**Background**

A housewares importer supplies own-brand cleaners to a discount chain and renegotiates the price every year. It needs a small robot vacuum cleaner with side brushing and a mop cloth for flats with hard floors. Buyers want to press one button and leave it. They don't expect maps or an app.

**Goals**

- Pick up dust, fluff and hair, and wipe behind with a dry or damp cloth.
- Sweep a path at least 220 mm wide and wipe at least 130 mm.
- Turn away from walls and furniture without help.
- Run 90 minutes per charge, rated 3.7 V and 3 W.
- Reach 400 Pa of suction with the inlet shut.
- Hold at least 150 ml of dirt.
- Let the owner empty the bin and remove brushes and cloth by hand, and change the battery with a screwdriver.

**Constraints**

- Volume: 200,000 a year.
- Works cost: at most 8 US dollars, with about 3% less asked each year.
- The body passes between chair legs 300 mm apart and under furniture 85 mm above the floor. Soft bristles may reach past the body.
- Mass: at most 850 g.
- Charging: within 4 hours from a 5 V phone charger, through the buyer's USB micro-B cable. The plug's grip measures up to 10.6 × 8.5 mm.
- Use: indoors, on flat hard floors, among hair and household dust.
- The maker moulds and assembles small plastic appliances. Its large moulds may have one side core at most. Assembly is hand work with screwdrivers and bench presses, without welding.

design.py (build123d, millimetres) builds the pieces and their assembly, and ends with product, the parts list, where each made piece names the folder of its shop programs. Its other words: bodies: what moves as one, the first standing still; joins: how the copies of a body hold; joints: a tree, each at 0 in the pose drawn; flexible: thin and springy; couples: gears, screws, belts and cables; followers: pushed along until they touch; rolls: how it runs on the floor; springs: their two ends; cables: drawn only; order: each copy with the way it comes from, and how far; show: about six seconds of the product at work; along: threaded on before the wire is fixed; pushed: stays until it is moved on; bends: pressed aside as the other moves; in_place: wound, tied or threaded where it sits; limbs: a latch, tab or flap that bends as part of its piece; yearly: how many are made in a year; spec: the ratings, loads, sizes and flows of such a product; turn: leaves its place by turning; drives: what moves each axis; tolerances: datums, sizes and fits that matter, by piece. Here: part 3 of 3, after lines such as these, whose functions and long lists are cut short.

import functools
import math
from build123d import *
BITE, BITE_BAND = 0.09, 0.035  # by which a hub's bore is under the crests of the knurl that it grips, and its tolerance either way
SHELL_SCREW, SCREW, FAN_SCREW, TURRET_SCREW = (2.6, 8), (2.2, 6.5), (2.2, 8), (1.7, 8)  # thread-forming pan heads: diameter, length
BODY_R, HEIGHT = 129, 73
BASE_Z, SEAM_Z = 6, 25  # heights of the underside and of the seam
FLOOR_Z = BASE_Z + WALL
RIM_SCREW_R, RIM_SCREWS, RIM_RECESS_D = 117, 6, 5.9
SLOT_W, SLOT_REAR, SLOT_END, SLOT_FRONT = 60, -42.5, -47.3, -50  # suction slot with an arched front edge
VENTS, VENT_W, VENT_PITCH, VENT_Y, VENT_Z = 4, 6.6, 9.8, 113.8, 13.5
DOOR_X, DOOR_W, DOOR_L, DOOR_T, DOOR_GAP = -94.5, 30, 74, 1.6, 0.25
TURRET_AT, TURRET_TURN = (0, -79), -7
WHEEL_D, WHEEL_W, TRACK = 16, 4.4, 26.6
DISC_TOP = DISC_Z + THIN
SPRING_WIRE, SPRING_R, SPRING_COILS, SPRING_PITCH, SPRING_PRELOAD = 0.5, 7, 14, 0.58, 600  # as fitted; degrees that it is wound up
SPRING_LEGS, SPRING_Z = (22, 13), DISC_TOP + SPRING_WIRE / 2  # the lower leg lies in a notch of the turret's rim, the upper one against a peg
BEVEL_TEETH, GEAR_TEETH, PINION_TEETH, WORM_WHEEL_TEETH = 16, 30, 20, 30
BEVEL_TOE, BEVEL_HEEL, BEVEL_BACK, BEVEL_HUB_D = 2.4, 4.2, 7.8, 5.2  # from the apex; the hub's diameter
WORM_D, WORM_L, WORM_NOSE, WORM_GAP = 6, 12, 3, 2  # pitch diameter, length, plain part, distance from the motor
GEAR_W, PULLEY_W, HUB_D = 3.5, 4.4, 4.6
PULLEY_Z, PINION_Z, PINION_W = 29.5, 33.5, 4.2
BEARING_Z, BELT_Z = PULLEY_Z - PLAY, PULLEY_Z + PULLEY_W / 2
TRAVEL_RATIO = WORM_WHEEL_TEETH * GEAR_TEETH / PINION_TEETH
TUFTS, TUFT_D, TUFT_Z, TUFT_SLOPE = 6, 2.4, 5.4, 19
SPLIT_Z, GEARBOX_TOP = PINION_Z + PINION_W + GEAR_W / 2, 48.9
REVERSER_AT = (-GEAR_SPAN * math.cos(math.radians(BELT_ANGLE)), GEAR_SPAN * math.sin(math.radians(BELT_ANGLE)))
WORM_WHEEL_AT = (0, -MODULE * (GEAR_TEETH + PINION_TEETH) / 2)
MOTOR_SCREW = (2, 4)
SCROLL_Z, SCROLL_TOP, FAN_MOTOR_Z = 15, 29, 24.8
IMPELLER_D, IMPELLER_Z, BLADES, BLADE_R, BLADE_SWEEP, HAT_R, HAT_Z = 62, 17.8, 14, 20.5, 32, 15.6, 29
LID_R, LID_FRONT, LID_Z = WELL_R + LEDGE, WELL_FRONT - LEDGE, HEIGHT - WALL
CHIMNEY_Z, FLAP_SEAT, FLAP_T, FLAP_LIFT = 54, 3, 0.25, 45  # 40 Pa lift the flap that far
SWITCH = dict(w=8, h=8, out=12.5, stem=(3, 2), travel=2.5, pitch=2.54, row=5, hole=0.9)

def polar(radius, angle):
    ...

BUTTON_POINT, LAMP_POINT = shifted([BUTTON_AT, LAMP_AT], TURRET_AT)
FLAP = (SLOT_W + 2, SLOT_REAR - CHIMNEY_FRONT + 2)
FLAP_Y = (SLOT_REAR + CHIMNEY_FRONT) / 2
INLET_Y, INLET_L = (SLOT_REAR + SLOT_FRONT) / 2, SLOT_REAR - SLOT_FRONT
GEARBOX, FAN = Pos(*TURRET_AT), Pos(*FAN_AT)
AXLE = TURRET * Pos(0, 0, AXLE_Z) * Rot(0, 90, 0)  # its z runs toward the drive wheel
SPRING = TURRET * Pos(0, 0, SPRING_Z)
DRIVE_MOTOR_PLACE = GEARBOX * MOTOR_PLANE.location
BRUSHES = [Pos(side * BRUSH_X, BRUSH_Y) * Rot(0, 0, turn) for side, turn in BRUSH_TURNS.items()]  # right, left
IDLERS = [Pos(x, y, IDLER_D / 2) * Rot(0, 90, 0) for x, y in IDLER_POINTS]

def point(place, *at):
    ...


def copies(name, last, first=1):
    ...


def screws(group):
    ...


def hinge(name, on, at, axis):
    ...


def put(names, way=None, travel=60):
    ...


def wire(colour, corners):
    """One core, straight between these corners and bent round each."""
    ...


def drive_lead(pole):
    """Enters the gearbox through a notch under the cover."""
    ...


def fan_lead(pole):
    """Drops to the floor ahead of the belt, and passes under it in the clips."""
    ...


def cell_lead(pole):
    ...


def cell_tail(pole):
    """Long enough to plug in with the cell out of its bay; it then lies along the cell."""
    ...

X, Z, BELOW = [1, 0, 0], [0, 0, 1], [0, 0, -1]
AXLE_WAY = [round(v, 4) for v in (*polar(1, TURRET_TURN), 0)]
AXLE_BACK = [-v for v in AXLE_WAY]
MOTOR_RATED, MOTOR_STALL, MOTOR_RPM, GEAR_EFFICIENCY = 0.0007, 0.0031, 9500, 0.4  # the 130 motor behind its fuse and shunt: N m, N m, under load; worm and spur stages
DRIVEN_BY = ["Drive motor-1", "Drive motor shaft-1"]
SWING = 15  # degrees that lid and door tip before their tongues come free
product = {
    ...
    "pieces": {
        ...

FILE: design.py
        "Motor screw": {"bought": "ISO7045 M{}x{}".format(*MOTOR_SCREW)},  # with a locking patch on the thread
        **{name: {"bought": "TAPPING {}x{}".format(*size)} for name, size in (("Screw", SCREW), ("Fan screw", FAN_SCREW), ("Turret screw", TURRET_SCREW))},
        "Shell screw": {"bought": "TAPPING {}x{}".format(*SHELL_SCREW), "finish": "blackened steel"},
    },
    "bodies": {
        "chassis": ["Base-1"],
        "turret": ["Turret carrier-1", "Turret cover-1", *copies("Turret screw", 2), "Thrust washer-1"],
        "axle": ["Axle-1", "Bevel gear-2", "Drive wheel-1", "Drive tyre-1"],
        "loose wheel": ["Loose wheel-1", "Drive tyre-2"],
        "spindle": ["Spindle-1", "Bevel gear-1", "Pulley gear-1"],
        "reverser": ["Gear shaft-1", "Pulley gear-2"],
        "worm wheel": ["Worm wheel-1"],
        "drive rotor": ["Drive motor shaft-1", "Worm-1"],
        "right brush": ["Brush pulley-1", "Brush hub-1", *copies("Tuft", TUFTS)],
        "left brush": ["Brush pulley-2", "Brush hub-2", *copies("Tuft", 2 * TUFTS, TUFTS + 1)],
        "fan": ["Fan motor shaft-1", "Impeller-1"],
        "right idler": ["Idler wheel-1", "Idler tyre-1"],
        "left idler": ["Idler wheel-2", "Idler tyre-2"],
        "button": ["Switch stem-1", "Button-1"],
    },
    "joins": [
        *([a, b, "press"] for a, b in (
            ("Drive wheel-1", "Axle-1"), ("Bevel gear-2", "Axle-1"), ("Bevel gear-1", "Spindle-1"), ("Pulley gear-1", "Spindle-1"), ("Pulley gear-2", "Gear shaft-1"),
            ("Worm-1", "Drive motor shaft-1"), ("Impeller-1", "Fan motor shaft-1"), ("Gear pin-1", "Gearbox housing-1"),
            ("Button-1", "Switch stem-1"), ("Cell plug-1", "Cell socket-1"), ("Cell plug-2", "Bay socket-1"))),
        *([f"{a}-{k}", f"{b}-{k}", how] for a, b, how in (("Brush hub", "Brush pulley", "snap"), ("Motor plug", "Motor socket", "press")) for k in (1, 2)),
        *([f"Tuft-{k + 1}", f"Brush hub-{k // TUFTS + 1}", "press"] for k in range(2 * TUFTS)),  # each is driven in with a wire staple that bites into the hub
        *([name, "Board-1", "solder"] for name in ("Switch-1", "Cell socket-1", *copies("Motor socket", 2))),
        *([tyre, wheel, "snap"] for tyre, wheel in zip(copies("Drive tyre", 2) + copies("Idler tyre", 2), ("Drive wheel-1", "Loose wheel-1", *copies("Idler wheel", 2)))),
        ["Pin-1", "Base-1", "snap"], ["Pin-2", "Base-1", "snap"], ["Bay socket-1", "Base-1", "snap"],
        ["Lid-1", "Shell-1", "snap"], ["Bin cover-1", "Bin-1", "snap"],  # lid, bin, cover and filter come off by hand, back along their steps of the order, and have no joints
        ["Filter cloth-1", "Filter frame-1", "glue"], ["Inlet seal-1", "Shell-1", "glue"], ["Fan seal-1", "Shell-1", "glue"], ["Light guide-1", "Shell-1", "glue"],
        ["Inlet flap-1", "Bin-1", "glue"],  # only along its front edge
        *([tape, "Base-1", "glue"] for tape in copies("Hook tape", 2)),
        *(["Cloth-1", tape, "glue"] for tape in copies("Hook tape", 2)),  # the hooks cling to the pile over the whole face, as a tape that peels off
        ["Overlock thread-1", "Cloth-1", "sew"],
    ],
    "tolerances": {name: {"features": [{"at": [0, 0, z], "size": [-BITE_BAND, BITE_BAND]}]} for name, z in (
        ("Drive wheel", 0), ("Bevel gear", BEVEL_HEEL), ("Pulley gear", PULLEY_W), ("Worm", WORM_NOSE), ("Impeller", HAT_Z))},
    "joints": [
        hinge("turret", "chassis", point(GEARBOX, 0, 0, DISC_TOP), Z),
        hinge("axle", "turret", point(AXLE), AXLE_WAY),
        hinge("loose wheel", "turret", point(AXLE, 0, 0, -TRACK / 2), AXLE_WAY),
        hinge("spindle", "chassis", point(GEARBOX, 0, 0, PULLEY_Z), Z),
        hinge("reverser", "chassis", point(GEARBOX, *REVERSER_AT, PULLEY_Z), Z),
        hinge("worm wheel", "chassis", point(GEARBOX, *WORM_WHEEL_AT, SPLIT_Z), Z),
        hinge("drive rotor", "chassis", point(DRIVE_MOTOR_PLACE), [-1, 0, 0]),
        hinge("right brush", "chassis", point(BRUSHES[0], 0, 0, BEARING_Z), Z),
        hinge("left brush", "chassis", point(BRUSHES[1], 0, 0, BEARING_Z), Z),
        hinge("fan", "chassis", point(FAN, 0, 0, FAN_MOTOR_Z), BELOW),
        hinge("right idler", "chassis", point(IDLERS[0]), X),
        hinge("left idler", "chassis", point(IDLERS[1]), X),
        {"name": "button", "type": "slide", "on": "chassis", "moves": "button", "at": [*BUTTON_POINT, HEIGHT], "axis": BELOW, "range": [0, SWITCH["travel"]]},
    ],
    "couples": [
        {"follows": "worm wheel", "drive": "spindle", "ratio": -GEAR_TEETH / PINION_TEETH, "between": ["Worm wheel-1", "Pulley gear-1"]},
        {"follows": "drive rotor", "drive": "worm wheel", "ratio": WORM_WHEEL_TEETH, "between": ["Worm-1", "Worm wheel-1"]},
        {"follows": "reverser", "drive": "spindle", "ratio": -1, "between": ["Pulley gear-2", "Pulley gear-1"]},
        {"follows": "left brush", "drive": "spindle", "between": ["Brush pulley-2", "Pulley gear-1"], "belt": "Long belt-1"},
        {"follows": "right brush", "drive": "reverser", "between": ["Brush pulley-1", "Pulley gear-2"], "belt": "Short belt-1"},
    ],
    # The mitre pair is a differential: the spindle's gear pushes the axle's round, and a blocked wheel swings the turret instead.
    "followers": [{"joint": "axle", "between": ["Bevel gear-2", "Bevel gear-1"], "pushed": True}],
    "springs": [{"copy": "Return spring-1", "from": ["chassis", point(SPRING, SPRING_R, SPRING_LEGS[1], SPRING_COILS * SPRING_PITCH)], "to": ["turret", point(SPRING, SPRING_R, -SPRING_LEGS[0], 0)]}],
    "drives": [
        {"joint": "spindle", "by": DRIVEN_BY, "rated": round(MOTOR_RATED * TRAVEL_RATIO * GEAR_EFFICIENCY, 4), "peak": round(MOTOR_STALL * TRAVEL_RATIO * GEAR_EFFICIENCY, 4), "speed": 6 * MOTOR_RPM / TRAVEL_RATIO},
        {"joint": "fan", "by": ["Fan motor-1", "Fan motor shaft-1"], "rated": 0.0008, "peak": 0.0035, "speed": 6 * 8000},
    ],
    # Both tyres of the turret roll, but only the one on the axle drives; the brushes hang on the same motor by their belts.
    "rolls": {"along": [0, -1, 0], "wheels": [["axle", "Drive tyre-1"], ["loose wheel", "Drive tyre-2"], ["right idler", "Idler tyre-1"], ["left idler", "Idler tyre-2"]], "driven_by": "axle"},
    "bends": [[name, "Cloth-1"] for name in copies("Tuft", 2 * TUFTS)],
    "limbs": [{"name": "flap", "of": "Inlet flap-1", "box": [[-FLAP[0], SLOT_FRONT - FLAP_Y, -1], [FLAP[0], FLAP[1], 2]], "at": [0, SLOT_FRONT, CHIMNEY_Z + FLAP_T], "axis": X, "range": [0, FLAP_LIFT]}],
    # Rails: USB 5 V, 0.5 A into the board's micro-B socket feeds the charger; the cell gives 3.7 V, 0.75 A running and 2.5 A at the start, through the protection in its own sleeve and the board's 1.1 A resettable fuse.
    # Drive motor, 0.45 A: transistor Q1 and its shunt, red and black lead from the front motor socket. The controller stops the run at 0.8 A; a stall draws 1 to 1.4.
    # Fan motor, 0.3 A: transistor Q2 and its shunt, yellow and green lead from the rear socket. Once the fan has had 3 s to run up, the controller stops the run at 0.55 A; a stall draws 0.75 to 1.1.
    # Cell and its thermistor: three cores from the cell socket to the receptacle in the bay.
    # The button is start and stop. USB power, a stall or a cell under 3.2 V also end the run, and only a new press starts another.
    "cables": [
        *(wire(colour, drive_lead(pole)) for pole, colour in enumerate(("red", "black"))),
        *(wire(colour, fan_lead(pole)) for pole, colour in enumerate(("yellow", "green"))),
        *(wire(colour, lead(pole)) for lead in (cell_lead, cell_tail) for pole, colour in enumerate(("red", "black", "white"))),
    ],
    "order": [
        put("Base-1"),
        *(step for k, side in ((1, "right"), (2, "left")) for step in (
            {"group": f"{side} idler", "steps": [put(f"Idler wheel-{k}"), put(f"Idler tyre-{k}", X, 15), put(f"Pin-{k}", X, 25)]}, put(f"@{side} idler", BELOW, 30))),
        put("Lip-1", Z), put("Lip clamp-1", Z), put(screws("clamp"), Z), put("Bay socket-1", BELOW, 35),
        {"group": "drive wheel", "steps": [put("Drive wheel-1"), put("Drive tyre-1", AXLE_WAY, 10)]},
        {"group": "loose wheel", "steps": [put("Loose wheel-1"), put("Drive tyre-2", AXLE_BACK, 10)]},
        {"group": "axle", "steps": [put("Axle-1"), put("@loose wheel", AXLE_WAY, 36), put("Bevel gear-2", AXLE_WAY, 20), put("@drive wheel", AXLE_WAY, 10)]},
        {"group": "spindle", "steps": [put("Spindle-1"), put("Pulley gear-1", Z, 20)]},
        {"group": "turret", "steps": [put("Turret carrier-1"), put("Thrust washer-1", Z, 15)]},
        {"group": "gearbox", "steps": [
            put("Gearbox housing-1"), put("Gear pin-1", Z, 25),
            put("Return spring-1", BELOW, 20),  # the coil is greased on its arbor, which damps its spring-back; its lower leg is wound up and laid behind the stop
            put("@turret", BELOW, 30), put("@spindle", Z, 40),
            put("Bevel gear-1", BELOW, 20),  # pressed into the open turret, with the spindle's free top on the anvil
            put("@axle", BELOW, 20), put("Turret cover-1", BELOW, 15), put(copies("Turret screw", 2), BELOW, 15)]},
        put("@gearbox", Z), put(screws("feet"), Z), put(copies("Brush pulley", 2), Z),
        {"put": ["Long belt-1"], "in_place": "wound"},  # both belts are endless; they are laid slack round their gears here, and pull on no shaft
        {"group": "reverser", "steps": [put("Gear shaft-1"), put("Pulley gear-2", Z, 20)]}, put("@reverser", Z),
        {"put": ["Short belt-1"], "in_place": "wound"},
        put("Worm wheel-1", Z),
        {"group": "drive motor", "steps": [put(DRIVEN_BY), put("Worm-1", [-1, 0, 0], 12)]}, put("@drive motor", Z),
        put("Gearbox cover-1", Z), put(screws("gearbox"), Z),  # only now is each belt's free end stretched by 6% over its brush pulley, in the open
        put(copies("Brush cover", 2), Z), put(screws("brushes"), Z),
        {"group": "fan", "steps": [put("Fan housing-1"), put(["Fan motor-1", "Fan motor shaft-1"], BELOW, 25), put(copies("Motor screw", 2), Z, 15), put("Impeller-1", Z, 20)]},
        put("@fan", Z), put("Fan cover-1", Z), put(copies("Fan screw", 4), Z),
        put(["Board-1", "Switch-1", "Switch stem-1", "Cell socket-1", *copies("Motor socket", 2)], Z),  # comes soldered
        put(screws("board"), Z), put(["Cell plug-1", *copies("Motor plug", 2)], Z), put("Button-1", Z),
        {"group": "shell", "steps": [put("Shell-1"), put("Light guide-1", BELOW)]}, put("@shell", Z), put(copies("Shell screw", RIM_SCREWS), BELOW),
        put("Cell plug-2", BELOW, 35), put("Cell-1", BELOW, 35),
        {"put": ["Battery door-1"], "turn": {"at": [DOOR_X, -DOOR_L / 2, BASE_Z], "axis": X, "angle": -SWING}, "path": [[0, *polar(2.1, -SWING)], [0, 0, -20]]},
        put(screws("door"), BELOW, 20), put(["Inlet seal-1", "Fan seal-1"], Z),
        {"group": "filter", "steps": [put("Filter frame-1"), put("Filter cloth-1", [0, -1, 0], 10)]},
        {"group": "bin", "steps": [put("Bin-1"), put("Inlet flap-1", Z, 25), put("@filter", Z, 30), put("Bin cover-1", Z, 10)]}, put("@bin", Z),
        {"put": ["Lid-1"], "turn": {"at": [0, LID_FRONT, HEIGHT], "axis": X, "angle": SWING}, "path": [[0, *polar(2.2, SWING)], [0, 0, 30]]},
        put(copies("Hook tape", 2), BELOW, 15),
        put(["Cloth-1", "Overlock thread-1"], BELOW, 15),  # comes hemmed
        *(put([f"Brush hub-{k + 1}", *copies("Tuft", (k + 1) * TUFTS, k * TUFTS + 1)], BELOW, 15) for k in (0, 1)),  # right and left brush come tufted
    ],
    "show": [
        {"move": {"button": SWITCH["travel"]}, "seconds": 0.4},
        {"move": {"button": 0, "turret": -TURRET_TURN, "flap": FLAP_LIFT}, "light": True, "seconds": 0.3},
        {"move": {"spindle": -1440, "fan": 7200}, "seconds": 2, "steady": True},
        {"move": {"turret": -190, "spindle": -1965, "fan": 10800}, "seconds": 1},
        {"move": {"turret": -TURRET_TURN, "spindle": -2685, "fan": 14400}, "seconds": 1},
        {"move": {"spindle": -3765, "fan": 19800}, "seconds": 1.5, "steady": True},
    ],
    "spec": {
        "size": [None, None, HEIGHT],
        "grams": 750,
        "volts": 3.7, "watts": 3, "run_hours": 1.5,
        "flows": [{"of": "air", "bar": 0.004, "in": [0, INLET_Y, FLOOR_Z], "out": [VENT_PITCH / 2, VENT_Y + 3, FLOOR_Z], "open": {"flap": FLAP_LIFT}, "bore": 4}],  # with the slot shut; open, some 1.5 l/s lift dust, fluff and hair
    },
}
